We need a self-balancing two-wheeled toy robot, sold as a set with its tray and a one-handed remote. It is for children of eight and up, who drive it about the house, pose its arms and send it across a room with a small load. It has to look like a friendly little person, balance by itself and shrug off household fluff. It is used indoors, on hard floors and short carpet.

Parents will pay about 40 US dollars in North American shops, so the set may cost us 14 dollars to make. We are a toy moulder. No mould may need more than two slides, and assembly is by hand, with screwdrivers and small bench presses.

The robot's battery has to charge on our present 4.8 V toy charger, which ends in a two-pin SM connector. The remote takes two AA cells.

| Target | Value |
|---|---|
| Volume | 100,000 sets a year |
| Height, in any pose | at most 240 mm |
| Width over the arms | at most 170 mm |
| Mass of the set, with batteries | at most 550 g |
| Load carried while balancing | 100 g |
| Load on the tray, robot steadied by hand | 3 N |
| Speed on a level floor | at least 0.5 m/s |
| Play on one charge, at a mean draw of 3 W | 0.5 h |
| Arms | keep any pose they are put in |
| Sideways pull on a hand | 20 N without damage |
| Remote | at most 65 mm wide and 120 mm long |
| Batteries | reached only with a tool; no screw may come loose from its cover |
| Toy safety | ASTM F963 |
| Factory cost | at most 14 US dollars |

**Design reasoning**

**What a load in front does to a balancer**

The tray has to stand clear of the body, so its middle lies 81.5 mm ahead of the axle. I budget 350 g for the robot, 20 g for the tray and 90 g for the remote. With the robot's centre of mass 44 mm above the axle and a low load 66 mm above it, the robot is at rest only when it leans back by atan(120 × 81.5 / (350 × 44 + 120 × 66)), about 23 degrees.

A counterweight 35 mm behind the axle would keep it upright, but needs 120 × 81.5 / 35 = 280 g. That takes the set from 460 to 740 g, against a limit of 550 g. So the robot leans, and everything near the floor has to allow it.

The tray dips 3 degrees forward when the robot is upright, which leaves 20 degrees of slope under full load. The load then needs a friction of tan 20 = 0.36 to stay put, so five rubber pads lie on the floor of the tray.

The hands could hold the tray instead. But 3 N at 50 mm from the elbows is 0.15 N m, and the two elbows hold about 0.06 N m. The tray therefore has a wedge-shaped tongue that drops into a slot in the belly. Its root is 12.2 by 4.1 mm. With 3 N at the far rim, 94 mm away, it sees 3 × 94 / 34 = 8 MPa, which is little for polycarbonate.

**A drive that fits between the wheels**

A stock 130-size motor suits the cost aim: 10,000 rpm unloaded and 4.5 mN m at stall. Two of them end to end need 2 × (25 + 2.3 + 9.4) = 73 mm, and there are 68 mm between the base's side walls. So they lie side by side, 20 mm apart, each with its tail seated in the other's gear case.

A speed of 0.5 m/s on 78 mm tyres is 122 rpm. A reduction of 40:1 gives 250 rpm unloaded, so about half the speed stays in hand for catching the balance. Two stages would need a wheel of about 63 teeth on the axle. At module 0.5 its top would stand at z 55, through the main board at z 54. Three stages (10:36, 12:40, 12:40) keep every gear under 21 mm across.

The bridge and fuses let through 74 % of the stall torque. With 73 % efficiency each wheel gets 4.5 × 0.74 × 40 × 0.73 = 97 mN m for a moment, and 30 mN m lastingly. Putting 100 g on the tray upsets the robot by 0.1 × 9.81 × 0.0815 = 80 mN m, against 194 mN m from both wheels.

Acetal and PA6 gears alternate along the train, so no plastic runs on itself. The 4 mm steel axle runs in two sintered bronze bushes whose middles are 20.4 mm apart. Their 0.06 mm of play lets the tread wander by about 0.1 mm. A disc with eight slots on the motor shaft, read by a two-channel fork, gives 8 × 4 × 40 = 1,280 counts per turn of the wheel, or 0.19 mm of travel each.

**Wheels and a base that may lean**

The gear case reaches 31 mm below the axle, so a 60 mm wheel would leave it on the floor. With 78 mm tyres the base can be a drum whose lower half stays within about 37 mm of the axle, and it clears the floor by some 2 mm even at the full lean. The tyres are studded TPE, stretched between the rim's lips over two keys. A cemented cover shuts each wheel's inner side, and the hub trim snaps on over the wheel's screw.

**A body that doesn't rock above its sensor**

The inertial sensor sits on the main board, which four screws fix to the gear cases, and the cases' lids are screwed to the base. A loose waist would feed the controller motion that the wheels can't correct. So the base's front shell runs on into the torso as a half tube, and two screws 13 mm apart draw it against bosses there. The head is held the same way with one screw.

**Arms that keep a pose**

Servos would add four drives and their wiring, which the cost aim doesn't allow. Each shoulder is an acetal peg whose flange is trapped in the torso, with a squeezed 2 mm rubber ring. Each elbow has a 1.5 mm ring. I estimate that they hold 0.1 and 0.03 N m. An arm of about 17 g with its weight 45 mm out needs 0.0075 N m.

The elbow's neck is 7.6 by 6.8 mm. A 20 N pull at the hand, 54 mm away, gives 20 × 54 / 58.6 = 18 MPa, under half of what ABS bears. That counts on the cement between the upper arm's halves: if it lets go, the stress doubles to 37 MPa, nearly all that ABS bears.

**Moulds, and what the volume asks of the pieces**

At 100,000 sets moulding wins for every plastic piece. The shells of base, torso and head are ABS with 1.5 mm walls. They part on the robot's side-to-side middle plane, with screws driven from the back in deep wells. Lenses and tray are PC. The gear case and its lid are each shaped so that one mould serves both sides, which saves two tools. No mould needs more than two slides; the wheel disc and the hub trim use both.

The axle has a 4.9 mm collar on a 4 mm shaft. Turning it from bar would waste metal and machine time on 200,000 pieces a year, so it is cold-headed, then drilled, tapped and zinc plated. Bushes are sintered, the remote's contacts are blanked from brass strip, its springs are coiled, and the pads are die-cut from adhesive-backed EPDM. The remote's ring is chrome-plated ABS.

**Power and wiring**

Four AAA nickel cells give 4.8 V and 0.4 Ah. At 3 W they last 4.8 × 0.4 / 3 = 0.64 h. The SM plug lies in an open pocket beside the pack, under the back cover. With the cover off, the pack is unplugged from the robot and plugged into the charger. The robot's own lead is tied to a screw boss, which takes the pull. The battery's socket on the main board is of a kind that no other lead fits. A slide switch in the lower back cuts everything, and each motor has a 0.35 A resettable fuse that a stall trips. Flat leads climb through waist and neck to the chest and face boards. No wire enters an arm.

**The remote**

Two AA cells lie side by side, so the bay takes 55 mm of a 107 mm body and leaves room for the power switch above. The stick and one key are under the thumb.

**Assembly and service**

Pinions and output gears are pressed on at the bench, while an anvil can still back the shafts. The two cases are joined, then closed with their lids, and the main board goes on top. The torso's front shell is screwed to the base's, and the head to the torso. The leads of chest, face and battery are plugged into the drive's board while the drive still lies behind these shells, then it is screwed home and the arms are laid in. The rear shells close the body; wheels, pack and tray follow. To change the pack, three screws free the back cover. Their shanks are necked to 1.7 mm behind a 1.9 mm lip, so they stay on the cover. The remote's door has one such screw.

**Check against the brief**

- Height: met, 211 mm, and about 217 mm with an arm raised, against 240 mm.
- Width: met, about 150 mm against 170 mm.
- Mass: met on the estimate of 460 g against 550 g; to be weighed.
- 100 g while balancing: torque suffices; control to be tested. The robot leans back 23 degrees, so the load must be low and lie on the pads, near the tray's middle.
- 3 N on the tray: the tongue bears it; the slot in the shell is to be tested.
- Speed: met by calculation, 0.79 m/s at lasting torque against 0.5 m/s.
- Play: met by calculation, 0.64 h against 0.5 h; to be tested on worn packs.
- Arms' hold: to be tested.
- 20 N at the hand: to be tested. The neck bears it if its cement holds, but the single screw in the shoulder is the doubtful piece: with the arm at its straightest, an outward pull loads it with about 20 × (76 + 5.5) / 5.5 = 296 N. Its pull-out load must be worked out first, and a larger screw fitted if that falls short.
- Remote: met, 56 by 107 mm against 65 by 120 mm.
- Battery covers: both need a screwdriver, so that part is met. The screws tap their way through the lips and might be wound back out, so their hold is to be tested; if one comes out, the lips must be redrawn for a retaining washer.
- Charger: voltage and connector suit it; its current must still be checked against the 0.4 Ah cells.
- ASTM F963: to be tested.
- Cost: not costed; pieces, moulds and labour must be priced against the 14 dollars before release. The stock motors, friction joints, shared moulds and headed axles serve it.

Weak spots, three of which must still be mended: the charging plug lies under the screwed back cover, so every charge needs a screwdriver and wears the screws' threads in the ABS. The robot needs a charging socket that is reached from outside. At the full lean the base clears the floor by only 2 mm, so on carpet it brushes the pile; loads are best carried on hard floors. The brief asks for short carpet too, so before release tyres and rims must grow, by as much as a trial on carpet shows, and the arms, whose guards barely pass over today's tyres, must move outward to clear them. The gear train is closed but has no seals, so fine hair can reach the bushes. The robot has to shrug off fluff, so each axle needs a seal before release. The left encoder's plug clears the front shell by only about 1 mm, so its lead must be laid with care. The pack is nickel-cadmium, which can't be sold in the European Union; a nickel-metal hydride pack of the same size would have to replace it there, once it is shown to charge safely on our toy charger. None of these changes is in the model yet: it still has today's tyres, rims and arm positions, no seals on the axles, no outside charging socket, and the nickel-cadmium pack.

design.py (build123d, millimetres) builds the pieces and their assembly, and ends with product, the parts list, where each made piece names the folder of its shop programs. Its other words: bodies: what moves as one, the first standing still; joins: how the copies of a body hold; joints: a tree, each at 0 in the pose drawn; stops: copies that meet at the end of a range; couples: gears, screws, belts and cables; rolls: how it runs on the floor; cables: drawn only; order: each copy with the way it comes from, and how far; show: about six seconds of the product at work; along: threaded on before the wire is fixed; beside: lies by the product; carries: the load of its use; yearly: how many are made in a year; spec: the ratings, loads, sizes and flows of such a product; drives: what moves each axis; tools: tool points with their payload; balances: it walks, flies, swims or balances. Part 1 of 4:

FILE: design.py
"""Self-balancing two-wheeled toy robot with its tray and its one-handed remote."""

import math
from bisect import bisect
from functools import cache
from itertools import accumulate

from build123d import *


FRONT, REAR = -1, 1  # the shells part on y = 0 and are drawn off along y
VIA = "via"  # marks a point that a curve passes through; the other points of an outline are corners
WALL = 1.5
DRAFT = 1.0
RIB_DRAFT = 0.5
COVE, FOOT = WALL / 2, 0.5  # radii inside the mouldings: between walls, and at the feet of ribs and bosses
BED = 0.08  # cement gap under a trim
PEG_D, PEG_HOLE = 2.0, 2.1  # pegs of the trims

# Tapping screws 2.3 in the shells, 2.0 in the small pieces
SCREW_D, PILOT_D, CLEAR_D, BOSS_D = 2.3, 1.8, 2.6, 4.4
WELL_D, WELL_OUT, WELL_FLOOR, SPIGOT = 4.9, 7.1, 1.5, 1.0
SMALL_D, SMALL_PILOT, SMALL_CLEAR, SMALL_BOSS = 2.0, 1.6, 2.3, 4.2

# Base. Rows are (z, half width, depth, fullness)
AXLE_Z = 39
BASE_X = 35.5
BASE_ROWS = {
    FRONT: ((5, 39, 4, 6), (6.5, 39, 13.5, 6), (10, 39, 20.5, 6), (16, 39, 25.5, 6), (24, 39, 28.5, 6), (36, 39, 30, 5.5), (48, 38, 29.5, 4.2),
            (56, 35, 28, 3.2), (63, 31.5, 26, 2.5), (68, 27.5, 23.5, 2.1), (72, 21, 20, 2), (74.5, 15, 14.5, 2)),
    REAR: ((5, 39, 4, 6), (6.5, 39, 13.5, 6), (10, 39, 20, 6), (16, 39, 25, 6), (24, 39, 27.5, 6), (36, 39, 29, 5.5), (48, 38, 28.5, 4.2),
           (56, 35, 26.5, 3.2), (63, 31.5, 24.5, 2.5), (68, 27.5, 22.5, 2.1), (72, 21, 20, 2), (74.5, 15, 14.5, 2)),
}
BASE_OUTLINE = ((0, 73.5), (BASE_X, 73.5), (BASE_X, 14), (27, 5.7), (0, 5.7))
PANEL_H, BAND_H = 1.3, 0.9
WAIST_Z, WAIST_D, SPIGOT_D, WAIST_FLANGE_D = 74.5, 41.4, 26, 29
WAIST_GATE_X, SPIGOT_FOOT = 16.5, 0.3  # the radii in the spigot's groove clear the torso's floor
MAST_TOP, MAST_SCREWS, LAND_D, LAND_H = 102, (85.5, 98.5), 5.6, 0.3  # the base is screwed to the torso at these heights
BASE_DIMPLE = (19.3, 40.3)
BASE_SCREWS = ((28.2, 25.2, -5), (14.3, 71, 0))  # x, z, and the y at which boss and well meet
SHIELD = ((0, 66), (7.8, 62.5), (12.3, 54), (6.5, 38.5))
SHIELD_RIDGE = ((35, 35), (45, 34.8), (54, 33.6), (61, 31.6), (68, 28.2))  # z, depth
SHIELD_PEGS = ((0, 57), (0, 44))
V_PANEL = ((0, 67), (8.3, 63.3), (13.6, 54.3), (40, 71.3), (42, 67.5), (33, 60.5), (23.5, 45), (15.5, 31), (11.5, 20.5, VIA), (6.5, 10.5), (6.5, 1))
NOSE_GROOVE = ((0, 18.7), (4.2, 18.7), (5.8, 26.5, VIA), (9, 33.3), (9.8, 32.8), (6.9, 26.3, VIA), (5.2, 17.6), (0, 17.6))
SIDE_BAND = ((18.3, 32), (41, 32), (41, 1), (18.3, 1))
BAND_SLOTS = ((22.5, 27.3), (25.5, 21))  # inner end, z
FRONT_STRIPE = ((9.2, 63), (29, 72.3), (33.5, 69.2), (13.6, 55.9))
FRONT_STRIPE_PEGS = ((13.5, 61), (20, 64.6))
STRIPE_H = 1.6
ORNAMENT_AT, ORNAMENT_D, ORNAMENT_SEAT = (20.5, 37.5), 16.4, 30
REAR_STRIPE = ((8.7, 60.5), (17, 66.3), (29, 72.3), (33, 69.5), (22, 59.6, VIA), (13.4, 54.3), (11.3, 50))
REAR_STRIPE_PEGS = ((13.5, 59), (20, 63.5))
REAR_PANEL = ((0, 47.3), (12, 47.3), (14.4, 53.2), (24, 59.3, VIA), (38, 72.5), (41, 68.5), (33, 61), (20.5, 36), (17.5, 34.5),
              (13.5, 38.8), (0, 38.8))
SWITCH_PLATE = ((0, 64.5), (7.2, 60), (9.6, 49))
SPEAKER_PLATE = ((13, 37.3), (16, 33.3), (7, 13), (7, 1))
SPEAKER_HOLES = ((0, 44.5), (5.2, 43), (0, 33.3), (5.6, 33.3), (10.8, 33.3), (2.7, 28.3), (9.3, 28.3), (16.8, 28.8), (5.2, 24.3), (0, 23))
SPEAKER_HOLE_D = 2
SPEAKER_Z, SPEAKER_D, SPEAKER_Y = 33.5, 28, 24.6  # 28 mm speaker
SWITCH_Z, SWITCH_Y, SWITCH_EARS, SWITCH_THROW = 54, 20.5, 9.5, 3

# Torso
TORSO_ROWS = {
    FRONT: ((76, 23, 20.5, 2.05), (86, 28.3, 24, 2.15), (94, 31.7, 26.8, 2.35), (103, 35.2, 29.4, 2.6), (114, 39.3, 31.2, 2.85), (124, 45, 32, 3),
            (136, 46, 31.5, 3), (147, 45, 27.5, 3), (155, 41, 20.5, 3), (163, 34.5, 10, 3)),
    REAR: ((76, 23, 18.5, 2.05), (86, 28.3, 19.5, 2.15), (94, 31.7, 20.5, 2.35), (103, 35.2, 22, 2.6), (114, 39.3, 25, 2.85), (124, 45, 27.5, 3),
           (136, 46, 29, 3), (147, 45, 28, 3), (155, 41, 22.5, 3), (163, 34.5, 10, 3)),
}
TORSO_OUTLINE = ((52, 162), (52, 76), (12, 82.3))
WAIST_CONE = {FRONT: ((73, 18.4, 17.6), (88, 27, 22.4)), REAR: ((73, 18.4, 16.6), (88, 27, 18))}
SCOOP_Z = 198  # the collar is turned about a line along y at this height
SCOOP = ((0, 52.9), (10, 53.4), (18, 55.2), (24, 58.6), (28.5, 62.4), (33, 68), (37, 75))  # depth, radius
PEC_H, BREAST_H = 0.9, 1.7
PEC = ((0, 146), (39.5, 146), (40.5, 136.5), (38, 127), (40, 123.5), (29.5, 113.5, VIA), (20, 101.5, VIA), (14, 89, VIA), (10.3, 79.8))
BREAST = ((0, 166), (42, 166), (41, 151.5), (39, 143), (23, 129.3), (22.8, 120, VIA), (20.8, 111, VIA), (14.3, 102.5), (8.8, 82.3))
LAMP_DISH = ((12, 136), (9.8, 127), (14.6, 114.5, VIA), (7, 101))
DIMPLE_AT = (17.7, 123)
BLOCK_FOOT = ((9, 100.5), (12, 98), (7.8, 84.5))
BLOCK_FACE = ((7.3, 97.4), (8.5, 96.5), (5.8, 87))
BLOCK_Y = 38.8
SLOT_Z, SLOT_HALF, SLOT_NEAR, SLOT_FAR = (87, 98), (4.3, 6.3), 32.5, (35.1, 36.8)  # the tray's slot is a wedge: half width and far wall at two heights
SLOT_LEAN = (SLOT_FAR[1] - SLOT_FAR[0]) / (SLOT_Z[1] - SLOT_Z[0])
TEARDROP = ((0, 130.5), (5, 126, VIA), (8.4, 120.5, VIA), (9.5, 114.5, VIA), (7.7, 108.6, VIA), (4.2, 105.8, VIA), (0, 105, VIA))
DISH_Y, LENS_SEAT, LENS_EDGE, LENS_Y = 31, 29.2, 32.5, 34.2
LENS_HOLLOW = ((0.88, 27.8), (0.872, 28.8), (0.862, 29.8), (0.848, 30.8), (0.81, 31.7), (0.74, 32.2), (0.66, 32.4))  # share of the outline, y
BUTTON = ((5, 140), (3.4, 133.6))
BUTTON_Y, BUTTON_Z = 21, 136
CHEST_BOARD_Y, CHEST_SCREWS = 14.5, ((11.5, 127), (-11.5, 127))
COLLAR_ACCENT = ((28.8, 145.3), (26.3, 145.2), (24, 142), (21, 142.7), (18.5, 140.5), (21, 137.8), (25.5, 141.3))
FLANK_ACCENT = ((23.3, 96), (40, 91.5), (36, 84.8), (22.3, 89.5), (20, 92.6, VIA))
FLANK_PEG, COLLAR_PEG, ACCENT_H, COLLAR_SUNK = (23.5, 92.4), (21.3, 140.4), 1.6, 0.65
SHOULDER_PAD, SHOULDER_PAD_H = ((42.8, 147), (41.6, 153), (52, 153), (52, 121), (41.8, 121), (42.6, 127)), 0.8
REAR_FLANK_ACCENT = ((26.2, 95.2), (40, 91.5), (36, 84.8), (24.2, 88.8))
BACK_RIBS = (((37, 145), (38, 139.5), (24, 128), (21.5, 132)), ((38.5, 135), (39.5, 129), (27.5, 117.5), (26, 122.5)))
TORSO_SCREWS = ((36, 151.3, 0), (32.5, 110.5, 0))
NECK_Z, NECK_D, NECK_BORE = 149.3, 39.5, 19
NECK_FOOT, NECK_SCREW = 139.2, 142.3  # the head is screwed to the torso at this height
SHOULDER_Z = 136.7
COVER = ((17.5, 134), (24, 122.5), (26, 98), (22.5, 86), (17, 80.5))
COVER_FACE = ((14.5, 127), (20.5, 116.5), (21, 97), (18.5, 90.5), (14, 86.5))
COVER_LINE = ((0, 117), (7, 117), (10.3, 112.5), (19.5, 112), (19.5, 111), (9.7, 111.4), (6.4, 115.9), (0, 115.9))
COVER_SLOTS = ((5.3, 114), (14.5, 106), (11, 97.5))
LOWER_TAB = ((0, 77), (10.2, 77), (11, 77.8), (11, 82), (11.6, 82), (11.6, 77.5), (10.5, 76.4), (0, 76.4))  # a line under the cover
WING = ((14, 137), (30, 146.5), (40.5, 149.5), (42, 128), (30, 112), (14, 100))
COVER_TAB = (11.5, 138.5)
SEAT_Y, SEAT_Z, SEAT_LEAN = 30.5, 135, 10  # the cover's seat passes through this y and z, and leans
COVER_H = 9.5
COVER_SCREWS = ((0, 134.8), (16.5, 89.5), (-16.5, 89.5))
# The screws of cover and door are captive: (length, neck's diameter, neck's length), and the lip that their thread can't pass back
COVER_SCREW, DOOR_NECKED, LIP_PLAY, LIP_T, COVER_POST_D = (12, 1.7, 7), (6, 1.5, 1.4), 0.2, 1.2, 4.8
BAY_X, BAY_Z, BAY_Y = 11, (84, 130.2), 3  # for a 2 x 2 pack of AAA cells in its sleeve

PACK = (21, 45.5)  # across, long
PLUG, PLUG_AT = (8, 6.6, 25), (15.5, 17, 99)  # JST SM, two poles, mated; it lies in an open pocket beside the pack
PLUG_POCKET = ((BAY_X - 4, 93.8), (19.8, 93.8), (19.8, 125), (16.5, BAY_Z[1]), (BAY_X - 4, BAY_Z[1]))
PLUG_WINDOW = (12.7, 19.8, 93.8, 102.4)  # in the pocket's floor: the robot's half of the plug passes it
TIE_Y, TIE_W, LEAD_D = -4, 2.5, 1.2  # the battery leads are tied to a screw boss of the torso
TACT_H, KEY_TRAVEL = 4.7, 0.7  # 6 x 6 x 5 tactile switch with 1.0 of stroke; its cap holds it 0.3 in

# Head: an egg about this centre, parted across y there
HEAD_AT = (0, 0, 178.3)
HEAD_X, HEAD_H, HEAD_DEPTH = 36.2, 31, {FRONT: 28.7, REAR: 35}
CROWN_EGG = (39.5, 32.4, 34, 3)  # half width, half height, half depth, y of its middle
CROWN = ((8, -34), (12.5, -24.5, VIA), (18.5, -14, VIA), (22.2, 0, VIA), (22, 11, VIA), (17, 21.5), (8, 36))  # seen from above
CROWN_ENDS = (22.5, 33)  # degrees above the level at which it ends, front and rear
CROWN_PEG_X, CROWN_BEVEL = 9, (2.4, 0.7)  # width and drop of the bevel along its sides
VISOR = ((0, 11.4), (11, 11, VIA), (18.5, 9.3, VIA), (25.4, 6), (26.9, -1.5, VIA), (24.7, -7.8, VIA), (19, -11.3, VIA), (13.3, -12.5, VIA),
         (7, -15.2, VIA), (1.6, -18))
EYE_AT, PUPIL_D, EYE_D, VISOR_FACE, VISOR_BACK, EYE_BACK = (14.2, -1), 3, 14, -0.3, -2.6, -3.8  # the last three are levels under the head's skin
BROW = ((-5.4, 0.6), (0, 6, VIA), (5.4, 0.6), (3.9, 0.6), (0, 4.5, VIA), (-3.9, 0.6))
EYELID = ((-2.6, -3.1), (0, -3.6, VIA), (2.6, -3.1), (2.6, -4.5), (0, -5.1, VIA), (-2.6, -4.5))
MOUTH, MOUTH_D = ((1.7, -10.3), (5.1, -10.3), (0, -13), (3.4, -13)), 1.4
CHIN_POINT = ((10, -18.5), (10, -21.3), (5.5, -23), (0, -25.5))
SLEEVE_D, SLEEVE_BORE, RECEIVER_WELL = 6, 4.1, (11.8, 9.2)  # round each emitter, and round the receiver
WINDOW = ((4.9, 19.6), (6.8, 17), (3.8, 10.4))
RECEIVER_Z, RECEIVER_AT, PIPE_D = 14.6, 13.2, 4  # heights of the light pipe and of the receiver's middle
EAR_Z, EAR_D, EAR_X, EAR_NECK = -1.7, 23, 36, 4
CHIN_RING_D, CHIN_Z = 44, NECK_Z + 0.15 - HEAD_AT[2]
GATE_TAB, GATE_TAB_X = (4.4, 2.6, 1.5), NECK_BORE / 2  # width, depth, and how far it stands below the mast
HEAD_SCREWS = ((20.3, 17.2, 0), (16.8, -19.8, 0))
FACE_BOARD_Y, FACE_SCREWS, MASK_GAP = -9, ((11.5, 15), (-11.5, 15)), 2.8

# Arms. In a limb's own frame x points forward, z up the limb, the halves part on y = 0, and +y is the right arm's inner side
ARM_X, SPLAY, SWING, FLEX = 55.7, 5, 22, 53
FLEX_RANGE = (20, 115)  # from the straightest, where the forearm's tail lies behind the upper arm
UPPER_L = 23
UPPER_ROWS = {
    "outer": ((-19, 3.8, 6.5, 2.3), (-13, 10.3, 8.8, 2.3), (-7, 13.6, 9.7, 2.2), (0, 14.5, 9.2, 2.1), (9, 13, 7.2, 2.1), (17, 9, 4.2, 2.1),
              (21, 4.8, 2.2, 2.1), (22.6, 1.2, 0.8, 2.1)),
    "inner": ((-19, 3.8, 8, 2.3), (-13, 10.3, 9.3, 2.4), (-7, 13.6, 7.4, 2.5), (0, 14.5, 6.2, 2.6), (9, 13, 5.4, 2.5), (17, 9, 4.3, 2.3),
              (21, 4.8, 2.6, 2.1), (22.6, 1.2, 0.9, 2.1)),
}
ARM_WALL = 1.3
UPPER_PEGS = ((0, 13), (-7.5, -4))
PEG_PAD = 6.6  # from the seam to the face that the shoulder peg stands on
SHOULDER_D, SHOULDER_FLANGE_D, SHOULDER_X = 11, 15, (38.2, 40.7, 42.1, 43.7)  # tail, flange, ring, wall
SHOULDER_CORD, ELBOW_CORD = 2, 1.5  # friction rings of 50 Shore, squeezed by 0.35: they hold 0.1 and 0.03 N m
BARREL_D, BARREL_L = 13, 22
TONGUE_D, TONGUE_T, TONGUE_NECK, TONGUE_SET = 9.4, 3.4, (-3.4, 4.2), 26  # the neck, 7.6 x 6.8, bears 45 N sideways at the hand
ELBOW_SCREW = (0, 0, TONGUE_T + ELBOW_CORD - 0.38)
FOREARM_ROWS = ((-40, 10.8, 11, 2, -6), (-33, 12, 12.4, 2.1, -6.3), (-25, 12, 12.7, 2.2, -6.8), (-15, 10.8, 12, 2.3, -7.2), (-7, 9, 10.3, 2.3, -7.5),
                (0, 7, 8, 2.3, -8), (5, 5.3, 6.2, 2.3, -8.5), (12, 2.9, 3.4, 2.3, -9.3))
WRIST_Z, WRIST_X, POINT_Z = -38, -6, 10
FOREARM_LINES = (*(((12, z), (12, z - 0.7), (-24, z - 6.7), (-24, z - 6)) for z in (-31, -27)),  # two round the wrist end, and one along the top
                 ((12, -22), (-1.5, -23.8), (-3.5, -9), (-2.8, -9), (-0.9, -23), (12, -21.3)))
FOREARM_SCREW = (-7, -25, 0)
CUFF_D, WRIST_D, CUFF_FLANGE_D, WRIST_KEY = 19, 16, 18.4, 2.4
GUARD = ((-0.5, -15), (-1.5, -27), (-4, -29.5), (-26, -32), (-26, -10), (-3, -12.5))
GUARD_H, GUARD_PEGS = 2.3, ((-4.5, -17), (-10.5, -17))
FIST_AT, FIST = (-2.6, 0, -9.2), (6.8, 8.2, 8.2)
FINGERS = ((-5, -13), (-1, -17.2, VIA), (3.3, -20.6), (5.2, -20.4, VIA), (5.8, -18.4), (2.2, -14.6, VIA), (0.6, -9), (-5, -9))
THUMB = ((3.6, -3), (9, -2), (9.1, -7), (7.2, -11), (5, -10.6))

# Wheels
TYRE_D, TYRE_X, RIM_D, STUD_H = 2 * AXLE_Z, (37.1, 47.45), 72.6, 0.4
TYRE_BORE, RIM_KEY_W, RIM_LIP = 71, 3, 0.7  # the tyre is stretched on to the rim, over two keys
WHEEL_X = (36.2, 48.4)
STUD_ROWS, STUD_D, STUD_PITCH = 90, 1.7, 2.2
HUB_D, HUB_H, SPOKE_W, SPOKE_H, SPOKE_R, SPOKE_PEG = 17.5, 3.8, 6.2, 2, 33.5, 22
HOOK_R, HOOK_T, HOOK_W, HOOK_L = 6.2, 1.05, 2.6, 5.1  # two snap hooks under the trim's cap
HOOK_PLAY, HOOK_ROOM = 0.2, 0.9  # between barb and seat, and behind the hook for it to bend into
HOOK_BARB, HUB_DIMPLE_D = 0.55, 3.4
WHEEL_COVER_T, WHEEL_HUB_D = 1.2, 7.8
WHEEL_TURN = {1: 110, -1: 75}

# Gear train: 10:36, 12:40, 12:40. In the case's own frame y runs outward along the axle
MODULE, SHIFT, BACKLASH, MESH_PLAY = 0.5, 0.3, 0.06, 0.05
TEETH = ((10, 36), (12, 40), (12, 40))
RATIO = math.prod(wheel / pinion for pinion, wheel in TEETH)
CENTRES = [MODULE * sum(stage) / 2 + MESH_PLAY for stage in TEETH]
AXLE_AT, MOTOR_AT, FIRST_ANGLE = (0, AXLE_Z), (10, 24), 203.5
FIRST_AT = (MOTOR_AT[0] + CENTRES[0] * math.cos(math.radians(FIRST_ANGLE)), MOTOR_AT[1] + CENTRES[0] * math.sin(math.radians(FIRST_ANGLE)))
SECOND_ANGLE = math.atan2(AXLE_Z - FIRST_AT[1], -FIRST_AT[0]) + math.acos(math.dist(FIRST_AT, AXLE_AT) / 2 / CENTRES[1])
SECOND_AT = (FIRST_AT[0] + CENTRES[1] * math.cos(SECOND_ANGLE), FIRST_AT[1] + CENTRES[1] * math.sin(SECOND_ANGLE))
BULKHEAD, LID = (13.55, 14.65), (22.5, 23.6)
LEVELS = ((15.5, 17), (17.3, 19.1), (19.7, 22))  # faces of the three stages
GEAR_FLOAT, PINION_TIP_D = 0.15, 6.1  # the pinion's tips are cut back, so that it passes the hole for the motor's nose
CASE_INSIDE = ((19.6, 15.5), (19.6, 40), (10.2, 50.3), (-10.2, 50.3), (-20.3, 39), (-20.3, 24), (-8, 9.3), (10, 9.3), (16.2, 11))
CASE_WALL = 1.1
LID_SCREWS, TIE_SCREWS = ((18.2, 39), (-18.3, 39.8), (15.5, 12.3)), ((7.5, 44.5), (15.5, 12.3))
BOARD_Z, BOARD_T, BOARD_SCREW = 54, 1.2, (16.2, 8)
PIN_D, PIN_L, PIN_PLAY = 2, 10, 0.05
PINS = ((FIRST_AT, 12.9), (SECOND_AT, 14.5))  # from this y; each lies shut in between case and lid
DOWELS, DOWEL_D, DOWEL_H, DOWEL_PLAY = ((13.4, 45.2), (-12.3, 16.6)), 2, 3, 0.1  # they set the lid to the case: one in a hole, one in a slot
BUSH_D, BUSH_L, BUSH_Y, BUSH_PLAY, BUSH_LIP = 7, 3, (11.6, 32), 0.06, 0.9  # each bush is pressed from the gears' side against a lip
AXLE_D, AXLE_Y, AXLE_HEX, AXLE_THREAD, AXLE_FLOAT = 4, (10.8, 44), 3.4, 5.5, 0.15  # the float at each bush
COLLAR_D, COLLAR_Y = 4.9, (BUSH_Y[0] + BUSH_L + AXLE_FLOAT, LEVELS[2][0])  # between the inner bush and the output gear
SEAT_D, AXLE_KNURL = 4.2, (20.3, 26.5)  # the output gear's seat; its knurl passes through no bush
AXLE_BOSS_D = 9.6
LUG_Y, LUG_Z, LUG_W, LUG_T = 29, (16.5, 47.5), 7, 2  # two forked lugs on each lid, for the screws into the base
LUG_FACE = LUG_T / 2 + 0.03
MOTOR_D, MOTOR_FLAT, MOTOR_L, MOTOR_SHAFT, MOTOR_EDGE = 20.1, 15.1, 25, 9.4, 0.5  # 130 can
MOTOR_NOSE, MOTOR_TAIL, MOTOR_BORE = (6.15, 1.7), (10, 2.3), 1.92  # its two bosses (diameter, length); bore of what is pressed on its knurl
TAIL_SEAT = MOTOR_L + MOTOR_TAIL[1] - BULKHEAD[0] + 0.15  # floor of the seat for the other motor's tail
ENCODER_D, ENCODER_Y, ENCODER_SLOTS, ENCODER_BOARD_X = 13, (18.8, 19.7), 8, 18.2
ENCODER_L, ENCODER_T = 16, 1.0  # its board
FORK_OFFSET = (sum(ENCODER_Y) - BULKHEAD[1] - LID[0]) / 2

# Tray
TRAY_AT, TRAY_TILT, TRAY_A, TRAY_B = (0, -81.5, 102), 3, 55, 46.8
TRAY_FLOOR, TRAY_RIM, PAD_T, TRAY_NOTCH = 1.6, 4.4, 1.5, (6, 1.2)
GUSSET_X, GUSSET_FOOT = 4.4, (18.5, 39)  # under the tray, and the stretch of their round feet
CENTRE_PAD_D, CENTRE_PAD_AT = 21, (0, -8)
SIDE_PAD, SIDE_PAD_AT = ((-5.5, -9), (3.5, -7.5), (7, 3), (4, 10), (-5, 5)), (30, 3)
FRONT_PAD, FRONT_PAD_AT = ((-9.5, -7), (-1, -5.5), (10.5, 3.5), (9, 7), (1, 5), (-9.5, -2.5)), (16.5, -21.5)

# Remote. In its own frame it stands on its tip, facing -y
REMOTE_AT, REMOTE_LEAN = (-100, -53, 0.25), (-5, 7)
REMOTE_WIDTHS = ((0, 1.8), (1, 4.3), (3.5, 7.5), (10, 12.2), (20, 17.3), (35, 22.9), (50, 26.5), (68, 28.2), (82, 26.3), (93, 21.2), (101, 14),
                 (105.3, 7.3), (106.8, 2.5))
REMOTE_DEPTHS = {FRONT: (1.4, 3, 5, 7.6, 10, 12.2, 13.3, 13.5, 12.8, 10.8, 7.8, 4.4, 1.6),
                 REAR: (1.5, 3.6, 6.4, 10.5, 13.8, 14.5, 14.5, 14.5, 14, 12, 8.6, 4.8, 1.7)}
REMOTE_ROWS = {side: tuple((*w, d, 2.4 if side == FRONT else 3) for w, d in zip(REMOTE_WIDTHS, depths)) for side, depths in REMOTE_DEPTHS.items()}
REMOTE_SCREWS, RING_SCREWS = ((0, 8.5, 1.5),), ((23.2, 61, 1.5), (-23.2, 61, 1.5), (0, 96.5, 1.5))
RING_Z, RING_OUT, RING_IN, RING_GAP, RING_BACK, RING_STOPS = 66.5, (25.4, 34.6), (20.9, 29.2), 1.3, 3.2, (0, 25, 51, 90)
RING_EARS, EAR_T = ((16.2, 61), (-16.2, 61), (0, 91.6)), 1.6  # where the ring is screwed to the front shell
PLATEAU = (15.5, 22.5, 69)
STICK_Z, STICK_R, STICK_PIVOT, STICK_TILT = 74.5, 11.3, -6.5, 8
LAMP_Z, KEY_Z, KEY_D = 59, 47.5, 12.4
REMOTE_BOARD_Y, REMOTE_BOARD_SCREWS, REMOTE_POST = -4.75, ((8.5, 86.5), (-8.5, 86.5)), (11, 56)
CELL_X, CELL_Y, CELL_L, CELL_BAY = 7.5, 5, 50.3, (15, 24, 79)  # two AA cells
DOOR_SCREW, REMOTE_SWITCH = (12.5, 18), (6, 87)  # y, z
CONTACT_T, SPRING_D, SPRING_WIRE, SPRING_FREE = 0.5, 5.5, 0.45, 7.5
SPRING_L = CELL_BAY[2] - CELL_BAY[1] - 2 * CONTACT_T - CELL_L
REMOTE_KEY_Y = -10.9
TAB_X, TAB_Z, TAB_Y = 3, (80.7, 82.4), (10.9, 12)  # the door's tab, under the rear shell

# ---------------------------------------------------------------- outlines and sculpted bodies
def both(half):
    """A symmetric outline from its right half."""
    return (*half, *((-p[0], *p[1:]) for p in reversed(half) if p[0]))


def flipped(path):
    return tuple((-p[0], *p[1:]) for p in path)


def box_path(u0, u1, v0, v1):
    return ((u0, v0), (u1, v0), (u1, v1), (u0, v1))


def widened(path, by):
    """The outline moved outward by so much."""
    turn = math.copysign(1, sum(a[0] * b[1] - b[0] * a[1] for a, b in zip(path, (*path[1:], path[0]))))
    out = []
    for a, p, b in zip((path[-1], *path), path, (*path[1:], path[0])):
        m, n = (Vector(q[1] - o[1], o[0] - q[0]).normalized() * turn for o, q in ((a, p), (p, b)))
        shift = (m + n) * (by / max(1 + m.dot(n), 0.4))
        out.append((p[0] + shift.X, p[1] + shift.Y, *p[2:]))
    return tuple(out)


def rounded(path, radius):
    """A polygon with round corners."""
    out = []
    for a, p, b in zip((path[-1], *path), path, (*path[1:], path[0])):
        at = Vector(*p)
        m, n = (Vector(*a) - at).normalized(), (Vector(*b) - at).normalized()
        half = math.radians(m.get_angle(n)) / 2
        s, e, v = at + m * (radius / math.tan(half)), at + n * (radius / math.tan(half)), at + (m + n).normalized() * (radius / math.sin(half) - radius)
        out += [(s.X, s.Y), (v.X, v.Y, VIA), (e.X, e.Y)]
    return tuple(out)


def runs(path):
    """The stretches of an outline, from corner to corner."""
    first = next(k for k, p in enumerate(path) if len(p) == 2)
    ring, out = (*path[first:], *path[:first + 1]), [[path[first]]]
    for p in ring[1:]:
        out[-1].append(p[:2])
        if len(p) == 2:
            out.append([p])
    return out[:-1]


def wire(path, y=0.0):
    """The outline (x, z) at that y: lines, arcs through one point, splines through several."""
    stretches = [[Vector(u, y, v) for u, v in run] for run in runs(path)]
    return Wire([Edge.make_line(*s) if len(s) == 2 else Edge.make_three_point_arc(*s) if len(s) == 3 else Edge.make_spline(s) for s in stretches])


def flat(path):
    """The outline as a face in x and y, for a sketch."""
    face = Face(wire(path)).rotate(Axis.X, -90)
    return face if face.normal_at().Z > 0 else -face


def prism(path, y0, y1, draft=0.0):
    """The outline drawn from y0 to y1; with draft it narrows on the way."""
    if not draft:
        return Solid.extrude(Face(wire(path, y0)), (0, y1 - y0, 0))
    return Solid.make_loft([wire(path, y0), wire(widened(path, -abs(y1 - y0) * math.tan(math.radians(draft))), y1)], ruled=True)


def rod(start, way, d, length, draft=0.0):
    """A pin of diameter d at its start; with draft it narrows on the way."""
    place = Plane(start, z_dir=way)
    end = d / 2 - length * math.tan(math.radians(draft))
    return Solid.make_cone(d / 2, end, length, place) if draft else Solid.make_cylinder(d / 2, length, place)


def post(x, z, d, y0, y1, draft=0.0):
    return rod((x, y0, z), (0, y1 - y0, 0), d, abs(y1 - y0), draft)


def lead_in(x, z, d, mouth, way, size=0.3):
    """The chamfer at the mouth of a hole that runs along y, that way."""
    return post(x, z, d + 2 * size + 0.2, mouth - way * 0.1, mouth + way * (size + 0.1), 45)


def pilot(x, z, d, mouth, end):
    """The cored hole for a tapping screw."""
    return post(x, z, d + 0.06, mouth, end, RIB_DRAFT)


def brick(x0, x1, y0, y1, z0, z1):
    return Solid.make_box(abs(x1 - x0), abs(y1 - y0), abs(z1 - z0), Plane((min(x0, x1), min(y0, y1), min(z0, z1))))


def turned(path):
    """The outline (radius, z) turned about z."""
    return Solid.revolve(Face(wire(path)), 360, Axis.Z)


def common(a, b):
    """What two bodies share."""
    found = a.intersect(b)
    solids = [s for f in (found if isinstance(found, list) else [found]) for s in f.solids()]
    return solids[0] if len(solids) == 1 else Compound(solids)


def off_seam(edges):
    return [e for e in edges if abs((e @ 0.5).Y) > 1e-3]


def coved(room, radius=COVE, where=lambda at: True):
    """The hollow of a moulding with those edges rounded whose middle lies there; the seam stays sharp."""
    return room.solid().fillet(radius, [e for e in off_seam(room.edges()) if where(e @ 0.5)])


def footed(room, *walls, radius=FOOT):
    """The hollow less the walls, ribs or bosses that stand in it, each with a round foot."""
    rest = room.cut(*walls)
    return rest.solid().fillet(radius, off_seam(new_edges(room, *walls, combined=rest)))


def pair(points):
    """Each place and its twin across x = 0."""
    return [(s * p[0], *p[1:]) for p in points for s in ((1, -1) if p[0] else (1,))]


@cache
def eased(rows, count=22):
    """Rows (z, half width, depth, fullness, middle) at even steps, on curves that never overshoot the given ones."""
    rows = [(*r, 0)[:5] for r in rows]
    steps = [math.hypot(b[0] - a[0], max(abs(b[1] - a[1]), abs(b[2] - a[2]))) for a, b in zip(rows, rows[1:])]
    rates = [[(v - u) / h for u, v in zip(a, b)] for a, b, h in zip(rows, rows[1:], steps)]
    slopes = [rates[0], *([2 * p * q / (p + q) if p * q > 0 else 0 for p, q in zip(a, b)] for a, b in zip(rates, rates[1:])), rates[-1]]
    out = []
    for i in range(count):
        s, k = i * sum(steps) / (count - 1), 0
        while k < len(steps) - 1 and s > steps[k]:
            s, k = s - steps[k], k + 1
        t, h = s / steps[k], steps[k]
        out.append(tuple((1 + 2 * t) * (1 - t) ** 2 * a + t * (1 - t) ** 2 * h * p + t * t * (3 - 2 * t) * b + t * t * (t - 1) * h * q
                         for a, b, p, q in zip(rows[k], rows[k + 1], slopes[k], slopes[k + 1])))
    return out


LEAN = math.tan(math.radians(2.5))  # draft of the sculpted faces at the seam
SECTION_POINTS = 16


def section(z, half, depth, full, middle):
    """Evenly spaced points (x, depth, z) across one row, from seam to seam."""
    turns = [k * math.pi / 240 for k in range(241)]
    rise = [depth * math.sin(t) ** (2 / full) if 0 < k < 240 else 0 for k, t in enumerate(turns)]
    fine = [((half - LEAN * r) * math.copysign(abs(math.cos(t)) ** (2 / full), math.cos(t)), r) for t, r in zip(turns, rise)]
    run = [0, *accumulate(math.dist(a, b) for a, b in zip(fine, fine[1:]))]
    out = []
    for k in range(SECTION_POINTS + 1):
        s = run[-1] * k / SECTION_POINTS
        i = min(bisect(run, s) - 1, 239)
        f = (s - run[i]) / (run[i + 1] - run[i])
        out.append(Vector(middle + fine[i][0] + f * (fine[i + 1][0] - fine[i][0]), fine[i][1] + f * (fine[i + 1][1] - fine[i][1]), z))
    return out


@cache
def net(rows):
    return [section(*r) for r in eased(rows)]


@cache
def lofted(rows, side, grow):
    """The smooth half body through the rows on that side of y = 0, grown by so much all over. It runs a little past the seam."""
    grid, wires = [points for points, r in zip(net(rows), eased(rows)) if min(r[1:3]) > -1.7 * grow], []
    for j, row in enumerate(grid):
        below, above, points = grid[max(j - 1, 0)], grid[min(j + 1, len(grid) - 1)], []
        for i, p in enumerate(row):
            along = row[i + 1] - row[i - 1] if 0 < i < SECTION_POINTS else Vector(-LEAN, 1 if i == 0 else -1, 0)
            points.append(p + along.cross(above[i] - below[i]).normalized() * grow)
        if j in (0, len(grid) - 1):
            level = sum(p.Z for p in points) / len(points)
            points = [Vector(p.X, p.Y, level) for p in points]
        past = (points[1] - points[0]).length / 2 + abs(grow) / 4
        ends = [p + Vector(way * LEAN * past, -past, 0) for p, way in ((points[0], 1), (points[-1], -1))]
        points = [Vector(p.X, side * p.Y, p.Z) for p in (ends[0], *points, ends[1])]
        curve = Edge.make_spline(points, parameters=[-0.5, *range(SECTION_POINTS + 1), SECTION_POINTS + 0.5])
        wires.append(Wire([curve, Edge.make_line(points[-1], points[0])]))
    return Solid.make_loft(wires)


@cache
def skin(rows, outline, side, grow=0.0):
    """That half body, trimmed at the seam and by an outline with draft."""
    return common(lofted(rows, side, grow), prism(widened(outline, grow), 0, side * 50, DRAFT))


def depth_at(rows, x, z, grow=0.0):
    """How far the half body stands from the seam at that place."""
    table = eased(rows)
    k = min(max(bisect([r[0] for r in table], z), 1), len(table) - 1)
    f = min(max((z - table[k - 1][0]) / (table[k][0] - table[k - 1][0]), 0), 1)
    _, half, depth, full, middle = (a + f * (b - a) for a, b in zip(table[k - 1], table[k]))
    return (depth + grow) * max(1 - (abs(x - middle) / (half + grow)) ** full, 0) ** (1 / full)


def bevelled(rows, side, path, low, high, bevel):
    """A cutter along y whose wall leans in by the bevel where it passes from the skin's level low to its level high: a panel's edge."""
    reach = bevel * (high - low + 2) / (high - low) / 2
    samples = []
    for by in (reach, -reach):
        edges = [Edge.make_line(*s) if len(s) == 2 else Edge.make_three_point_arc(*s) if len(s) == 3 else Edge.make_spline(s)
                 for s in runs(widened(path, by))]
        samples.append([[e @ (k / 5) for k in range(6)] for e in edges])
    under = [[depth_at(rows, p.X, p.Y, low - 1) - 1.5 * (depth_at(rows, p.X, p.Y, low - 1) < 1) for p in run] for run in samples[0]]
    over = [[max(depth_at(rows, p.X, p.Y, high + 1), d + 2) for p, d in zip(run, ds)] for run, ds in zip(samples[1], under)]
    levels = ((0, [[-9] * 6] * len(under)), (0, under), (1, over), (1, [[55] * 6] * len(under)))
    return Solid.make_loft([Wire([Edge.make_spline([(p.X, side * d, p.Y) for p, d in zip(run, ds)], parameters=list(range(6)))
                                  for run, ds in zip(samples[k], depths)]) for k, depths in levels], ruled=True)


def half_of(solid, side):
    return common(solid, brick(-200, 200, 0, side * 200, -200, 400))


def screw_towers(screws, side):
    """What stands inside a shell at its screws: bosses in the front one, wells in the rear one."""
    if side == FRONT:
        return [post(x, z, BOSS_D, y + SPIGOT, -45, -RIB_DRAFT) for x, z, y in screws]
    return [post(x, z, WELL_OUT, y, 45, -RIB_DRAFT) for x, z, y in screws]


def screw_stubs(screws, side):
    """The ends of those towers that stand past the seam."""
    if side == FRONT:
        return [post(x, z, BOSS_D - 0.06, y + SPIGOT, -0.5, -RIB_DRAFT) for x, z, y in screws if y + SPIGOT > 0]
    return [post(x, z, WELL_OUT, y, 0.5, -RIB_DRAFT) for x, z, y in screws if y < 0]


def screw_holes(screws, side, deep=12):
    if side == FRONT:
        return [pilot(x, z, PILOT_D, y + SPIGOT + 1, y - deep) for x, z, y in screws]
    floor = SPIGOT + WELL_FLOOR
    socket = ((0, -1), (BOSS_D / 2 + 0.1, -1), (BOSS_D / 2 + 0.1, SPIGOT), (CLEAR_D / 2, SPIGOT), (CLEAR_D / 2, floor), (WELL_D / 2, floor),
              (WELL_D / 2 + 0.45, 50), (0, 50))
    return [Pos(x, y, z) * Rot(-90, 0, 0) * turned(socket) for x, z, y in screws]


def disc(d, z0, z1, side, depth=None):
    """Half a round (or oval) plate on that side of the seam, with draft on its flat faces."""
    rim = Wire.make_ellipse(d / 2, depth, Plane((0, 0, z0 - 1))) if depth else Wire.make_circle(d / 2, Plane((0, 0, z0 - 1)))
    return common(Solid.extrude(Face(rim), (0, 0, z1 - z0 + 2)), prism(box_path(-d, d, z0, z1), 0, side * 0.7 * d, 0.6))


def oval_loft(*levels):
    """Straight flanks between ovals (z, half width, half depth)."""
    return Solid.make_loft([Wire.make_ellipse(a, b, Plane((0, 0, z))) for z, a, b in levels], ruled=True)


def pegs(rows, side, places, level):
    """Pegs on the back of a trim that lies at that level of a skin."""
    return [post(x, z, PEG_D, side * (depth_at(rows, x, z, level) + 1), side * (depth_at(rows, x, z, level) - 3.5)) for x, z in places]


def peg_holes(rows, side, places):
    return [post(x, z, PEG_HOLE, side * (depth_at(rows, x, z) + 6), side * (depth_at(rows, x, z) - 5)) for x, z in places]


def other_hand(part, plane=Plane.YZ):
    return mirror(part, about=plane)


# ---------------------------------------------------------------- base
def base_skin(side, grow=0.0):
    return skin(BASE_ROWS[side], both(BASE_OUTLINE), side, grow)


def base_panel(side, path, height, bevel=0.7):
    """A raised panel of the base; it stops short of the flat that faces the wheel."""
    end = BASE_X - height - 0.3
    raised = skin(BASE_ROWS[side], both(((end, 72), (end, 14.2), (26.2, 5.7))), side, height)
    return common(raised, bevelled(BASE_ROWS[side], side, path, 0, height, bevel))


def waist_key(play=0.0):
    """A rib on the front of the base's spigot that clocks the torso."""
    return brick(-2 - play, 2 + play, -SPIGOT_D / 2 + 0.7, -SPIGOT_D / 2 - 1.2 - play, WAIST_Z - 0.6, WAIST_Z + 2.6)


def base_notches(more=0.0):
    """Seats in both side walls for the gear lids' axle bosses."""
    return [rod((s * 32.5, 0, AXLE_Z), (s, 0, 0), AXLE_BOSS_D + 0.3 + more, 12) for s in (1, -1)]


def mast(d, z0, z1, screws):
    """A half tube that carries a front shell's spigot on into the torso, with a land for each screw that fixes it there."""
    return [disc(d, z0, z1, FRONT), *(post(0, z, LAND_D, -d / 2 + 1, -d / 2 - LAND_H) for z in screws)]


def mast_seat(d):
    """The y of the flat under such a screw's head."""
    return -d / 2 + WALL + 2 * LAND_H


def mast_lands(d, screws):
    return [post(0, z, LAND_D, mast_seat(d), -d / 2) for z in screws]


def switch_seat(y, z):
    """For a slide switch whose ears lie at y: the pad and bosses inside the shell, and the sunk window and pilots."""
    inside = [prism(box_path(-8.3, 8.3, z - 7, z + 5), y + 2.6, y + 15, -DRAFT),
              *(post(s * SWITCH_EARS, z, SMALL_BOSS, y, y + 15, -RIB_DRAFT) for s in (1, -1))]
    holes = [prism(box_path(-6, 6, z - 3, z + 3), y + 4, y + 15, -12), brick(-3.6, 3.6, y, y + 9, z - 2.2, z + 2.2)]
    return inside, holes + [pilot(s * SWITCH_EARS, z, SMALL_PILOT, y - 1, y + 5.1) for s in (1, -1)]


def base_room(side, wall, *standing):
    """The hollow of the base, up through the waist, less what stands free on its floor."""
    drum = coved(base_skin(side, -wall), WALL, lambda at: abs(at.X) > WAIST_D / 2)
    waist = coved(disc(WAIST_D - 2 * wall - 0.6, 66, WAIST_Z - wall, side), where=lambda at: at.Z > 70)
    return (footed(drum, *standing) if standing else drum).fuse(waist, disc(SPIGOT_D - 2 * wall, 65, MAST_TOP + 3, side))


def base_shell(side):
    rows = BASE_ROWS[side]
    with BuildPart() as shell:
        add(base_skin(side))
        if side == FRONT:
            add(base_panel(side, both(V_PANEL), PANEL_H, 0.9))
            add(prism(both(NOSE_GROOVE), -10, -50).cut(base_skin(side, PANEL_H - 0.6)), mode=Mode.SUBTRACT)
        else:
            add(base_panel(side, both(REAR_PANEL), PANEL_H))
            add(base_panel(side, both(SPEAKER_PLATE), PANEL_H - 0.2))
            add(base_panel(side, both(SWITCH_PLATE), PANEL_H + 0.3, 0.5))
            add([Pos(x, depth_at(rows, x, z, PANEL_H) + 1.3, z) * Solid.make_sphere(2) for x, z in pair([BASE_DIMPLE])], mode=Mode.SUBTRACT)
        band = base_panel(side, SIDE_BAND, BAND_H, 0.5).cut(*(prism(box_path(x, 42, z - 0.9, z + 0.9), side * 5, side * 50) for x, z in BAND_SLOTS))
        add([band, band.mirror(Plane.YZ)])
        # waist ring, and the spigot with the flange that the torso closes round
        add(common(disc(WAIST_D + 2, 67, WAIST_Z, side),
                   turned(((0, 66), (WAIST_D / 2, 66), (WAIST_D / 2, WAIST_Z - 1.5), (WAIST_D / 2 - 2.5, WAIST_Z + 1), (0, WAIST_Z + 1)))))
        add([disc(SPIGOT_D, WAIST_Z - 1, WAIST_Z + 2.5, side), disc(WAIST_FLANGE_D, WAIST_Z + 1.7, WAIST_Z + 3.4, side)])
        fillet([e for e in off_seam(shell.edges()) if (e @ 0.5).Z > WAIST_Z - 1 and abs(abs((e @ 0.5).Y) - SPIGOT_D / 2) < 0.01], SPIGOT_FOOT)
        standing, inside = screw_towers(pair(BASE_SCREWS[:1]), side), screw_towers(pair(BASE_SCREWS[1:]), side)
        holes = [*screw_holes(pair(BASE_SCREWS[:1]), side, 18), *screw_holes(pair(BASE_SCREWS[1:]), side, 10), *base_notches()]
        holes += [rod((WAIST_GATE_X, 0, WAIST_Z - 0.5), (0, 0, 1), 3.4, 1.5)]  # room for the torso's gate scar
        if side == FRONT:
            add([waist_key(), *(post(x, z, ORNAMENT_D + 0.4, -26.5, -ORNAMENT_SEAT) for x, z in pair([ORNAMENT_AT]))])
            holes += [post(x, z, ORNAMENT_D + 0.4, -ORNAMENT_SEAT, -40) for x, z in pair([ORNAMENT_AT])] + [post(x, z, 4.1, -24, -40)
                    for x, z in pair([ORNAMENT_AT])]
            holes += peg_holes(rows, side, [*SHIELD_PEGS, *pair(FRONT_STRIPE_PEGS)])
            add(mast(SPIGOT_D, WAIST_Z + 3, MAST_TOP, MAST_SCREWS))
            inside += mast_lands(SPIGOT_D, MAST_SCREWS)
            holes += [post(0, z, CLEAR_D, -8, -16) for z in MAST_SCREWS]
            # bosses for the drive's lugs, each with a rib to the side wall
            for x, z in pair([(LUG_Y, z) for z in LUG_Z]):
                inside += [post(x, z, BOSS_D, -LUG_FACE, -45, -RIB_DRAFT), prism(box_path(x, 1.3 * x, z - 0.5, z + 0.5), -LUG_FACE - 0.6, -45, -RIB_DRAFT)]
                holes += [pilot(x, z, PILOT_D, 0, -LUG_FACE - 17)]
        else:
            # speaker ring, switch pocket and switch bosses
            seat = ((SPEAKER_D / 2 - 1.1, 12), (SPEAKER_D / 2 - 1, 0), (SPEAKER_D / 2 + 0.1, 0), (SPEAKER_D / 2 + 0.15, -2),
                    (SPEAKER_D / 2 + 1.2, -2), (SPEAKER_D / 2 + 1.4, 12))
            standing += [Pos(0, SPEAKER_Y, SPEAKER_Z) * Rot(-90, 0, 0) * turned(seat)]
            pocket, window = switch_seat(SWITCH_Y, SWITCH_Z)
            inside += pocket
            holes += [*window, post(0, SPEAKER_Z, SPEAKER_D + 0.16, SPEAKER_Y, 20, -RIB_DRAFT)]
            holes += [post(x, z, SPEAKER_HOLE_D, 23, 40) for x, z in pair(SPEAKER_HOLES)] + peg_holes(rows, side, pair(REAR_STRIPE_PEGS))
        add(base_room(side, WALL, *standing).cut(*inside), mode=Mode.SUBTRACT)
        add(screw_stubs(pair(BASE_SCREWS), side))
        add(holes, mode=Mode.SUBTRACT)
    return shell.part


def make_base_front():
    return base_shell(FRONT)


def make_base_rear():
    return base_shell(REAR)


def make_shield():
    """The black buckle: two facets that meet in a ridge."""
    facets = Solid.make_loft([Wire.make_polygon([(0, -d, z), (16, -d + 3.2, z), (16, -15, z), (-16, -15, z), (-16, -d + 3.2, z)])
                              for z, d in SHIELD_RIDGE])
    with BuildPart() as shield:
        add(common(facets, prism(both(SHIELD), -24, -40, RIB_DRAFT)))
        add(base_skin(FRONT, PANEL_H + BED), mode=Mode.SUBTRACT)
        add(pegs(BASE_ROWS[FRONT], FRONT, SHIELD_PEGS, PANEL_H))
    return shield.part

def stripe(side, path, places):
    with BuildPart() as trim:
        add(common(lofted(BASE_ROWS[side], side, STRIPE_H), prism(path, side * BED, side * 45, RIB_DRAFT)))
        add(lofted(BASE_ROWS[side], side, BED), mode=Mode.SUBTRACT)
        add(pegs(BASE_ROWS[side], side, places, 0))
    return trim.part


@cache
def make_front_stripe_left():
    return stripe(FRONT, FRONT_STRIPE, FRONT_STRIPE_PEGS)


def make_front_stripe_right():
    return other_hand(make_front_stripe_left())


@cache
def make_rear_stripe_left():
    return stripe(REAR, REAR_STRIPE, REAR_STRIPE_PEGS)


def make_rear_stripe_right():
    return other_hand(make_rear_stripe_left())


def make_ornament():
    """A dummy headlamp: a bezel, a sunk ring and a centre button, on a hollow peg."""
    r = ORNAMENT_D / 2
    with BuildPart() as lamp:
        with BuildSketch(Plane.XZ):
            add(flat(((0, 2.7), (1.2, 2.7), (1.5, 2.2), (2.6, 2.2), (3, 2.9), (3.9, 2.9), (4.5, 1.8), (5.4, 1.8), (6, 3.4), (r - 0.9, 3.4),
                      (r - 0.3, 3.1, VIA), (r - 0.1, 2.5), (r, 0), (2, 0), (2, -3), (1, -3), (0.95, 0.5), (0, 0.5))))
        revolve(axis=Axis.Z)
    return lamp.part


# ---------------------------------------------------------------- torso
def torso_skin(side, grow=0.0):
    return skin(TORSO_ROWS[side], both(TORSO_OUTLINE), side, grow)


@cache
def scoop(side, grow=0.0):
    """The collar's hollow, sunk further by so much."""
    line = widened(((-3, 0), (-3, SCOOP[0][1] - 0.1), *((*p, VIA) for p in SCOOP[1:-1]), SCOOP[-1], (SCOOP[-1][0], 0)), grow)[1:-1]
    path = ((0, side * line[0][0]), *((r, side * d, *via) for d, r, *via in line), (0, side * line[-1][0]))
    return Pos(0, 0, SCOOP_Z) * Rot(-90, 0, 0) * Rot(0, 0, -90) * turned(path)


def waist_cone(side, wall=0.0):
    cone = oval_loft(*((z, a - 1.15 * wall, b - wall) for z, a, b in WAIST_CONE[side]))
    return common(cone, prism(box_path(-40, 40, WAIST_Z + 0.1 + wall, 86 + wall), 0, side * 30, 0.6))


def seat_y(z, above=0.0):
    return SEAT_Y + above - (SEAT_Z - z) * math.tan(math.radians(SEAT_LEAN))


def over_seat(above=0.0):
    """All that lies behind the leaning seat of the battery cover."""
    return Solid.extrude(Face(Wire.make_polygon([(x, seat_y(z, above), z) for x, z in box_path(-40, 40, 70, 150)])), (0, 30, 0))


def platform(wall=0.0):
    tab, top = COVER_TAB
    outline = both(((tab, top), (tab + 0.5, COVER[0][1]), *COVER))
    return prism(widened(outline, 0.6 - wall), 0, 35, DRAFT).cut(over_seat(-wall))


def belly_block():
    return Solid.make_loft([wire(both(path), -y) for path, y in ((BLOCK_FOOT, 22), (BLOCK_FOOT, 30), (BLOCK_FACE, BLOCK_Y))], ruled=True)


def slot_section(z, play=0.0):
    up = z - SLOT_Z[0]
    half = SLOT_HALF[0] + (SLOT_HALF[1] - SLOT_HALF[0]) * up / (SLOT_Z[1] - SLOT_Z[0]) - play
    outline = rounded(box_path(-half, half, play / 2 - SLOT_FAR[0] - SLOT_LEAN * up, up / 100 - SLOT_NEAR - play / 2 - 0.1), 0.7)
    return flat(outline).outer_wire().moved(Pos(0, 0, z))


def tray_slot(play=0.0, top=101, bottom=83):
    return Solid.make_loft([slot_section(z, play) for z in (bottom, top)], ruled=True)


def belly_hollow(wall):
    return prism(widened(both(BLOCK_FACE), -0.6 * wall / WALL), -20, wall - SLOT_NEAR, DRAFT)


def shoulder_notches(more=0.0):
    return [rod((s * 36, 0, SHOULDER_Z), (s, 0, 0), SHOULDER_D + 0.25 + more, 20) for s in (1, -1)]


def neck_key(play=0.0, z=NECK_Z):
    return brick(-2 - play, 2 + play, -NECK_BORE / 2 + 0.7, -NECK_BORE / 2 - 1.3 - play, z - 2.4, z + 0.9)


def torso_room(side, wall):
    room = torso_skin(side, -wall).cut(scoop(side, wall))
    if side == REAR:
        room = coved(room, where=lambda at: at.Z > 130)
    neck = coved(disc(NECK_D - 2 * wall, 136, NECK_Z - wall, side), where=lambda at: at.Z > NECK_SCREW)
    waist = coved(waist_cone(side, wall), where=lambda at: at.Z < 80)
    return room.fuse(neck, waist, *([coved(platform(wall))] if side == REAR else []))


def battery_bay(wall=0.0):
    """For the pack, and beside it for its plug."""
    return [coved(prism(widened(path, wall), y - wall, 40, -RIB_DRAFT), radius + wall, lambda at: at.Y < 39)
            for path, y, radius in ((box_path(-BAY_X, BAY_X, *BAY_Z), BAY_Y, COVE), (PLUG_POCKET, PLUG_AT[1], FOOT))]


def bay_walls():
    """They stand on the back of the cover's seat with a round foot."""
    seat = over_seat(-WALL)
    joined = [(walls, seat.fuse(walls)) for walls in battery_bay(WALL)]
    return [whole.solid().fillet(COVE, new_edges(seat, walls, combined=whole)) for walls, whole in joined]


def cover_screw_y(z, down=0.0):
    """The seat of a cover screw's head, or so far under it."""
    return seat_y(z, 2.2 - down)


def socket_floor(z):
    """The cover's posts reach into sockets in the torso."""
    return cover_screw_y(z, COVER_SCREW[2] + 0.05)


def torso_shell(side):
    rows = TORSO_ROWS[side]
    with BuildPart() as shell:
        add(torso_skin(side))
        if side == FRONT:
            add(common(skin(rows, both(((52, 160), (52, 80.5))), side, PEC_H), bevelled(rows, side, both((*PEC[:-1], (8.7, 75))), 0, PEC_H, 0.6)))
            add(common(skin(rows, both(((52, 160), (52, 80.5))), side, BREAST_H), bevelled(rows, side, both(BREAST), PEC_H, BREAST_H, 0.6)))
            add(prism(both(LAMP_DISH), -DISH_Y, -36, -35), mode=Mode.SUBTRACT)
            add([Pos(x, -depth_at(rows, x, z, BREAST_H) - 1.3, z) * Solid.make_sphere(2) for x, z in pair([DIMPLE_AT])], mode=Mode.SUBTRACT)
            add(belly_block())
        else:
            wing = common(lofted(rows, side, PEC_H), bevelled(rows, side, WING, 0, PEC_H, 0.5)).cut(*(prism(path, 8, 40) for path in BACK_RIBS))
            wing = half_of(wing, side)
            add([wing, wing.mirror(Plane.YZ)])
        pad = half_of(common(lofted(rows, side, SHOULDER_PAD_H), bevelled(rows, side, SHOULDER_PAD, 0, SHOULDER_PAD_H, 0.4)), side)
        add([pad, pad.mirror(Plane.YZ)])
        add(scoop(side), mode=Mode.SUBTRACT)
        add([disc(NECK_D, 138, NECK_Z, side), waist_cone(side)])
        # shoulder bearings: a flat pad for the friction ring, and a rib behind the peg's flange that two webs tie to the pad
        _, flange, _, face = SHOULDER_X
        low, high = SHOULDER_Z - 9.2, SHOULDER_Z + 9.2
        housing, pocket = box_path(flange - 1.4, 50, low, high), box_path(flange - 0.07, face, low + 1.1, high - 1.1)
        inside = [*screw_towers(pair(TORSO_SCREWS), side),
                  *(prism(hand(housing), 0, side * 30, -RIB_DRAFT).cut(prism(hand(pocket), 0, side * 31, RIB_DRAFT)) for hand in (tuple, flipped))]
        holes = [*screw_holes(pair(TORSO_SCREWS), side, 13), *shoulder_notches(), rod((0, 0, NECK_Z - 3), (0, 0, 1), NECK_BORE + 0.3, 6),
                 rod((0, 0, WAIST_Z - 1), (0, 0, 1), SPIGOT_D + 0.3, 3.5)]
        if side == FRONT:
            inside += [prism(widened(both(LAMP_DISH), 1.2), -LENS_SEAT, -40), prism(widened(both(BUTTON), 1.4), -BUTTON_Y, -40, -DRAFT)]
            inside += [post(x, z, SMALL_BOSS, -CHEST_BOARD_Y, -40, -RIB_DRAFT) for x, z in CHEST_SCREWS]
            holes += [prism(both(TEARDROP), -25, -40), prism(widened(both(TEARDROP), 1.4), -24, -LENS_SEAT),
                      prism(widened(both(BUTTON), 0.2), -17, -35, -RIB_DRAFT)]
            holes += [pilot(x, z, SMALL_PILOT, -14, -26) for x, z in CHEST_SCREWS]
            holes += [post(x, z, PEG_HOLE, -20, -35) for x, z in pair([COLLAR_PEG])] + peg_holes(rows, side, pair([FLANK_PEG]))
            holes += [post(0, TEARDROP[-1][1] - 1.3, 3.2, -24, -LENS_SEAT)]  # room for the lens's gate scar
            holes += [common(prism(hand(widened(COLLAR_ACCENT, 0.3)), -20, -36, -3), scoop(side, COLLAR_SUNK)) for hand in (tuple, flipped)]
            # bosses for the screws that fix base and head to the torso
            fixings = [*((z, -SPIGOT_D / 2 - LAND_H) for z in MAST_SCREWS), (NECK_SCREW, -NECK_BORE / 2 - LAND_H)]
            bosses = [post(0, z, BOSS_D, y, -40, -RIB_DRAFT) for z, y in fixings]
            inside += bosses
            holes += [pilot(0, z, PILOT_D, y + 1, y - 8) for z, y in fixings]
            holes += [tray_slot(), belly_hollow(WALL).cut(*bosses), waist_key(0.15), neck_key(0.15)]
        else:
            add(platform())
            add(common(over_seat(), prism(widened(both(COVER), 0.3), 15, 45)), mode=Mode.SUBTRACT)
            add(prism(both(LOWER_TAB), 10, 30).cut(waist_cone(side, 0.35), platform()), mode=Mode.SUBTRACT)
            corner = Pos(BAY_X + 1, PLUG_AT[1] - WALL, 0) * Rot(-90, 0, 0)  # between the pack's bay and the plug's
            inside += [*bay_walls(), corner * prism(rib_foot(0.6, COVE), -PLUG_WINDOW[3] - 1, -BAY_Z[1])]
            holes += [*battery_bay(), prism(box_path(*PLUG_WINDOW), PLUG_AT[1] - WALL - 0.1, PLUG_AT[1] + FOOT)]
            for x, z in COVER_SCREWS:
                floor = socket_floor(z)
                inside += [post(x, z, WELL_OUT + 0.3, floor - 1.3, 40, -RIB_DRAFT), post(x, z, BOSS_D, floor - 6, floor, -RIB_DRAFT)]
                inside += [prism(box_path(0, x, z - 2.5, z + 2.5), floor - 1.3, 40, -RIB_DRAFT)] if x else []  # a web to the bay's wall
                holes += [post(x, z, COVER_POST_D + 0.3, floor, 40, -RIB_DRAFT), pilot(x, z, PILOT_D, floor + 1, floor - 7)]
        add(torso_room(side, WALL).cut(*inside), mode=Mode.SUBTRACT)
        if side == FRONT:
            add(screw_stubs(pair(TORSO_SCREWS), side))
        add(holes, mode=Mode.SUBTRACT)
    return shell.part


def make_torso_front():
    return torso_shell(FRONT)


def make_torso_rear():
    return torso_shell(REAR)


def teardrop(factor, y):
    """The lamp's outline, shrunk about its middle."""
    return wire([(x * factor, 115.5 + (z - 115.5) * factor, *via) for x, z, *via in widened(both(TEARDROP), -0.1)], -y)


def make_chest_lens():
    with BuildPart() as lens:
        add(Solid.make_loft([teardrop(1, LENS_SEAT - 0.5), teardrop(0.99, LENS_EDGE), teardrop(0.78, LENS_Y - 0.5), teardrop(0.3, LENS_Y)],
                            ruled=True))
        add(prism(widened(both(TEARDROP), 1.2), -LENS_SEAT + 0.02, -LENS_SEAT + 1.2))
        add(Solid.make_loft([teardrop(*level) for level in LENS_HOLLOW]), mode=Mode.SUBTRACT)
    return lens.part


def button_face(sunk=0.0):
    """What lies in front of the mode button's sloping face."""
    return Solid.extrude(Face(Wire.make_polygon([(-9, -33 + sunk, 132), (-9, -23.6 + sunk, 142), (-9, -40, 142), (-9, -40, 132)])), (18, 0, 0))
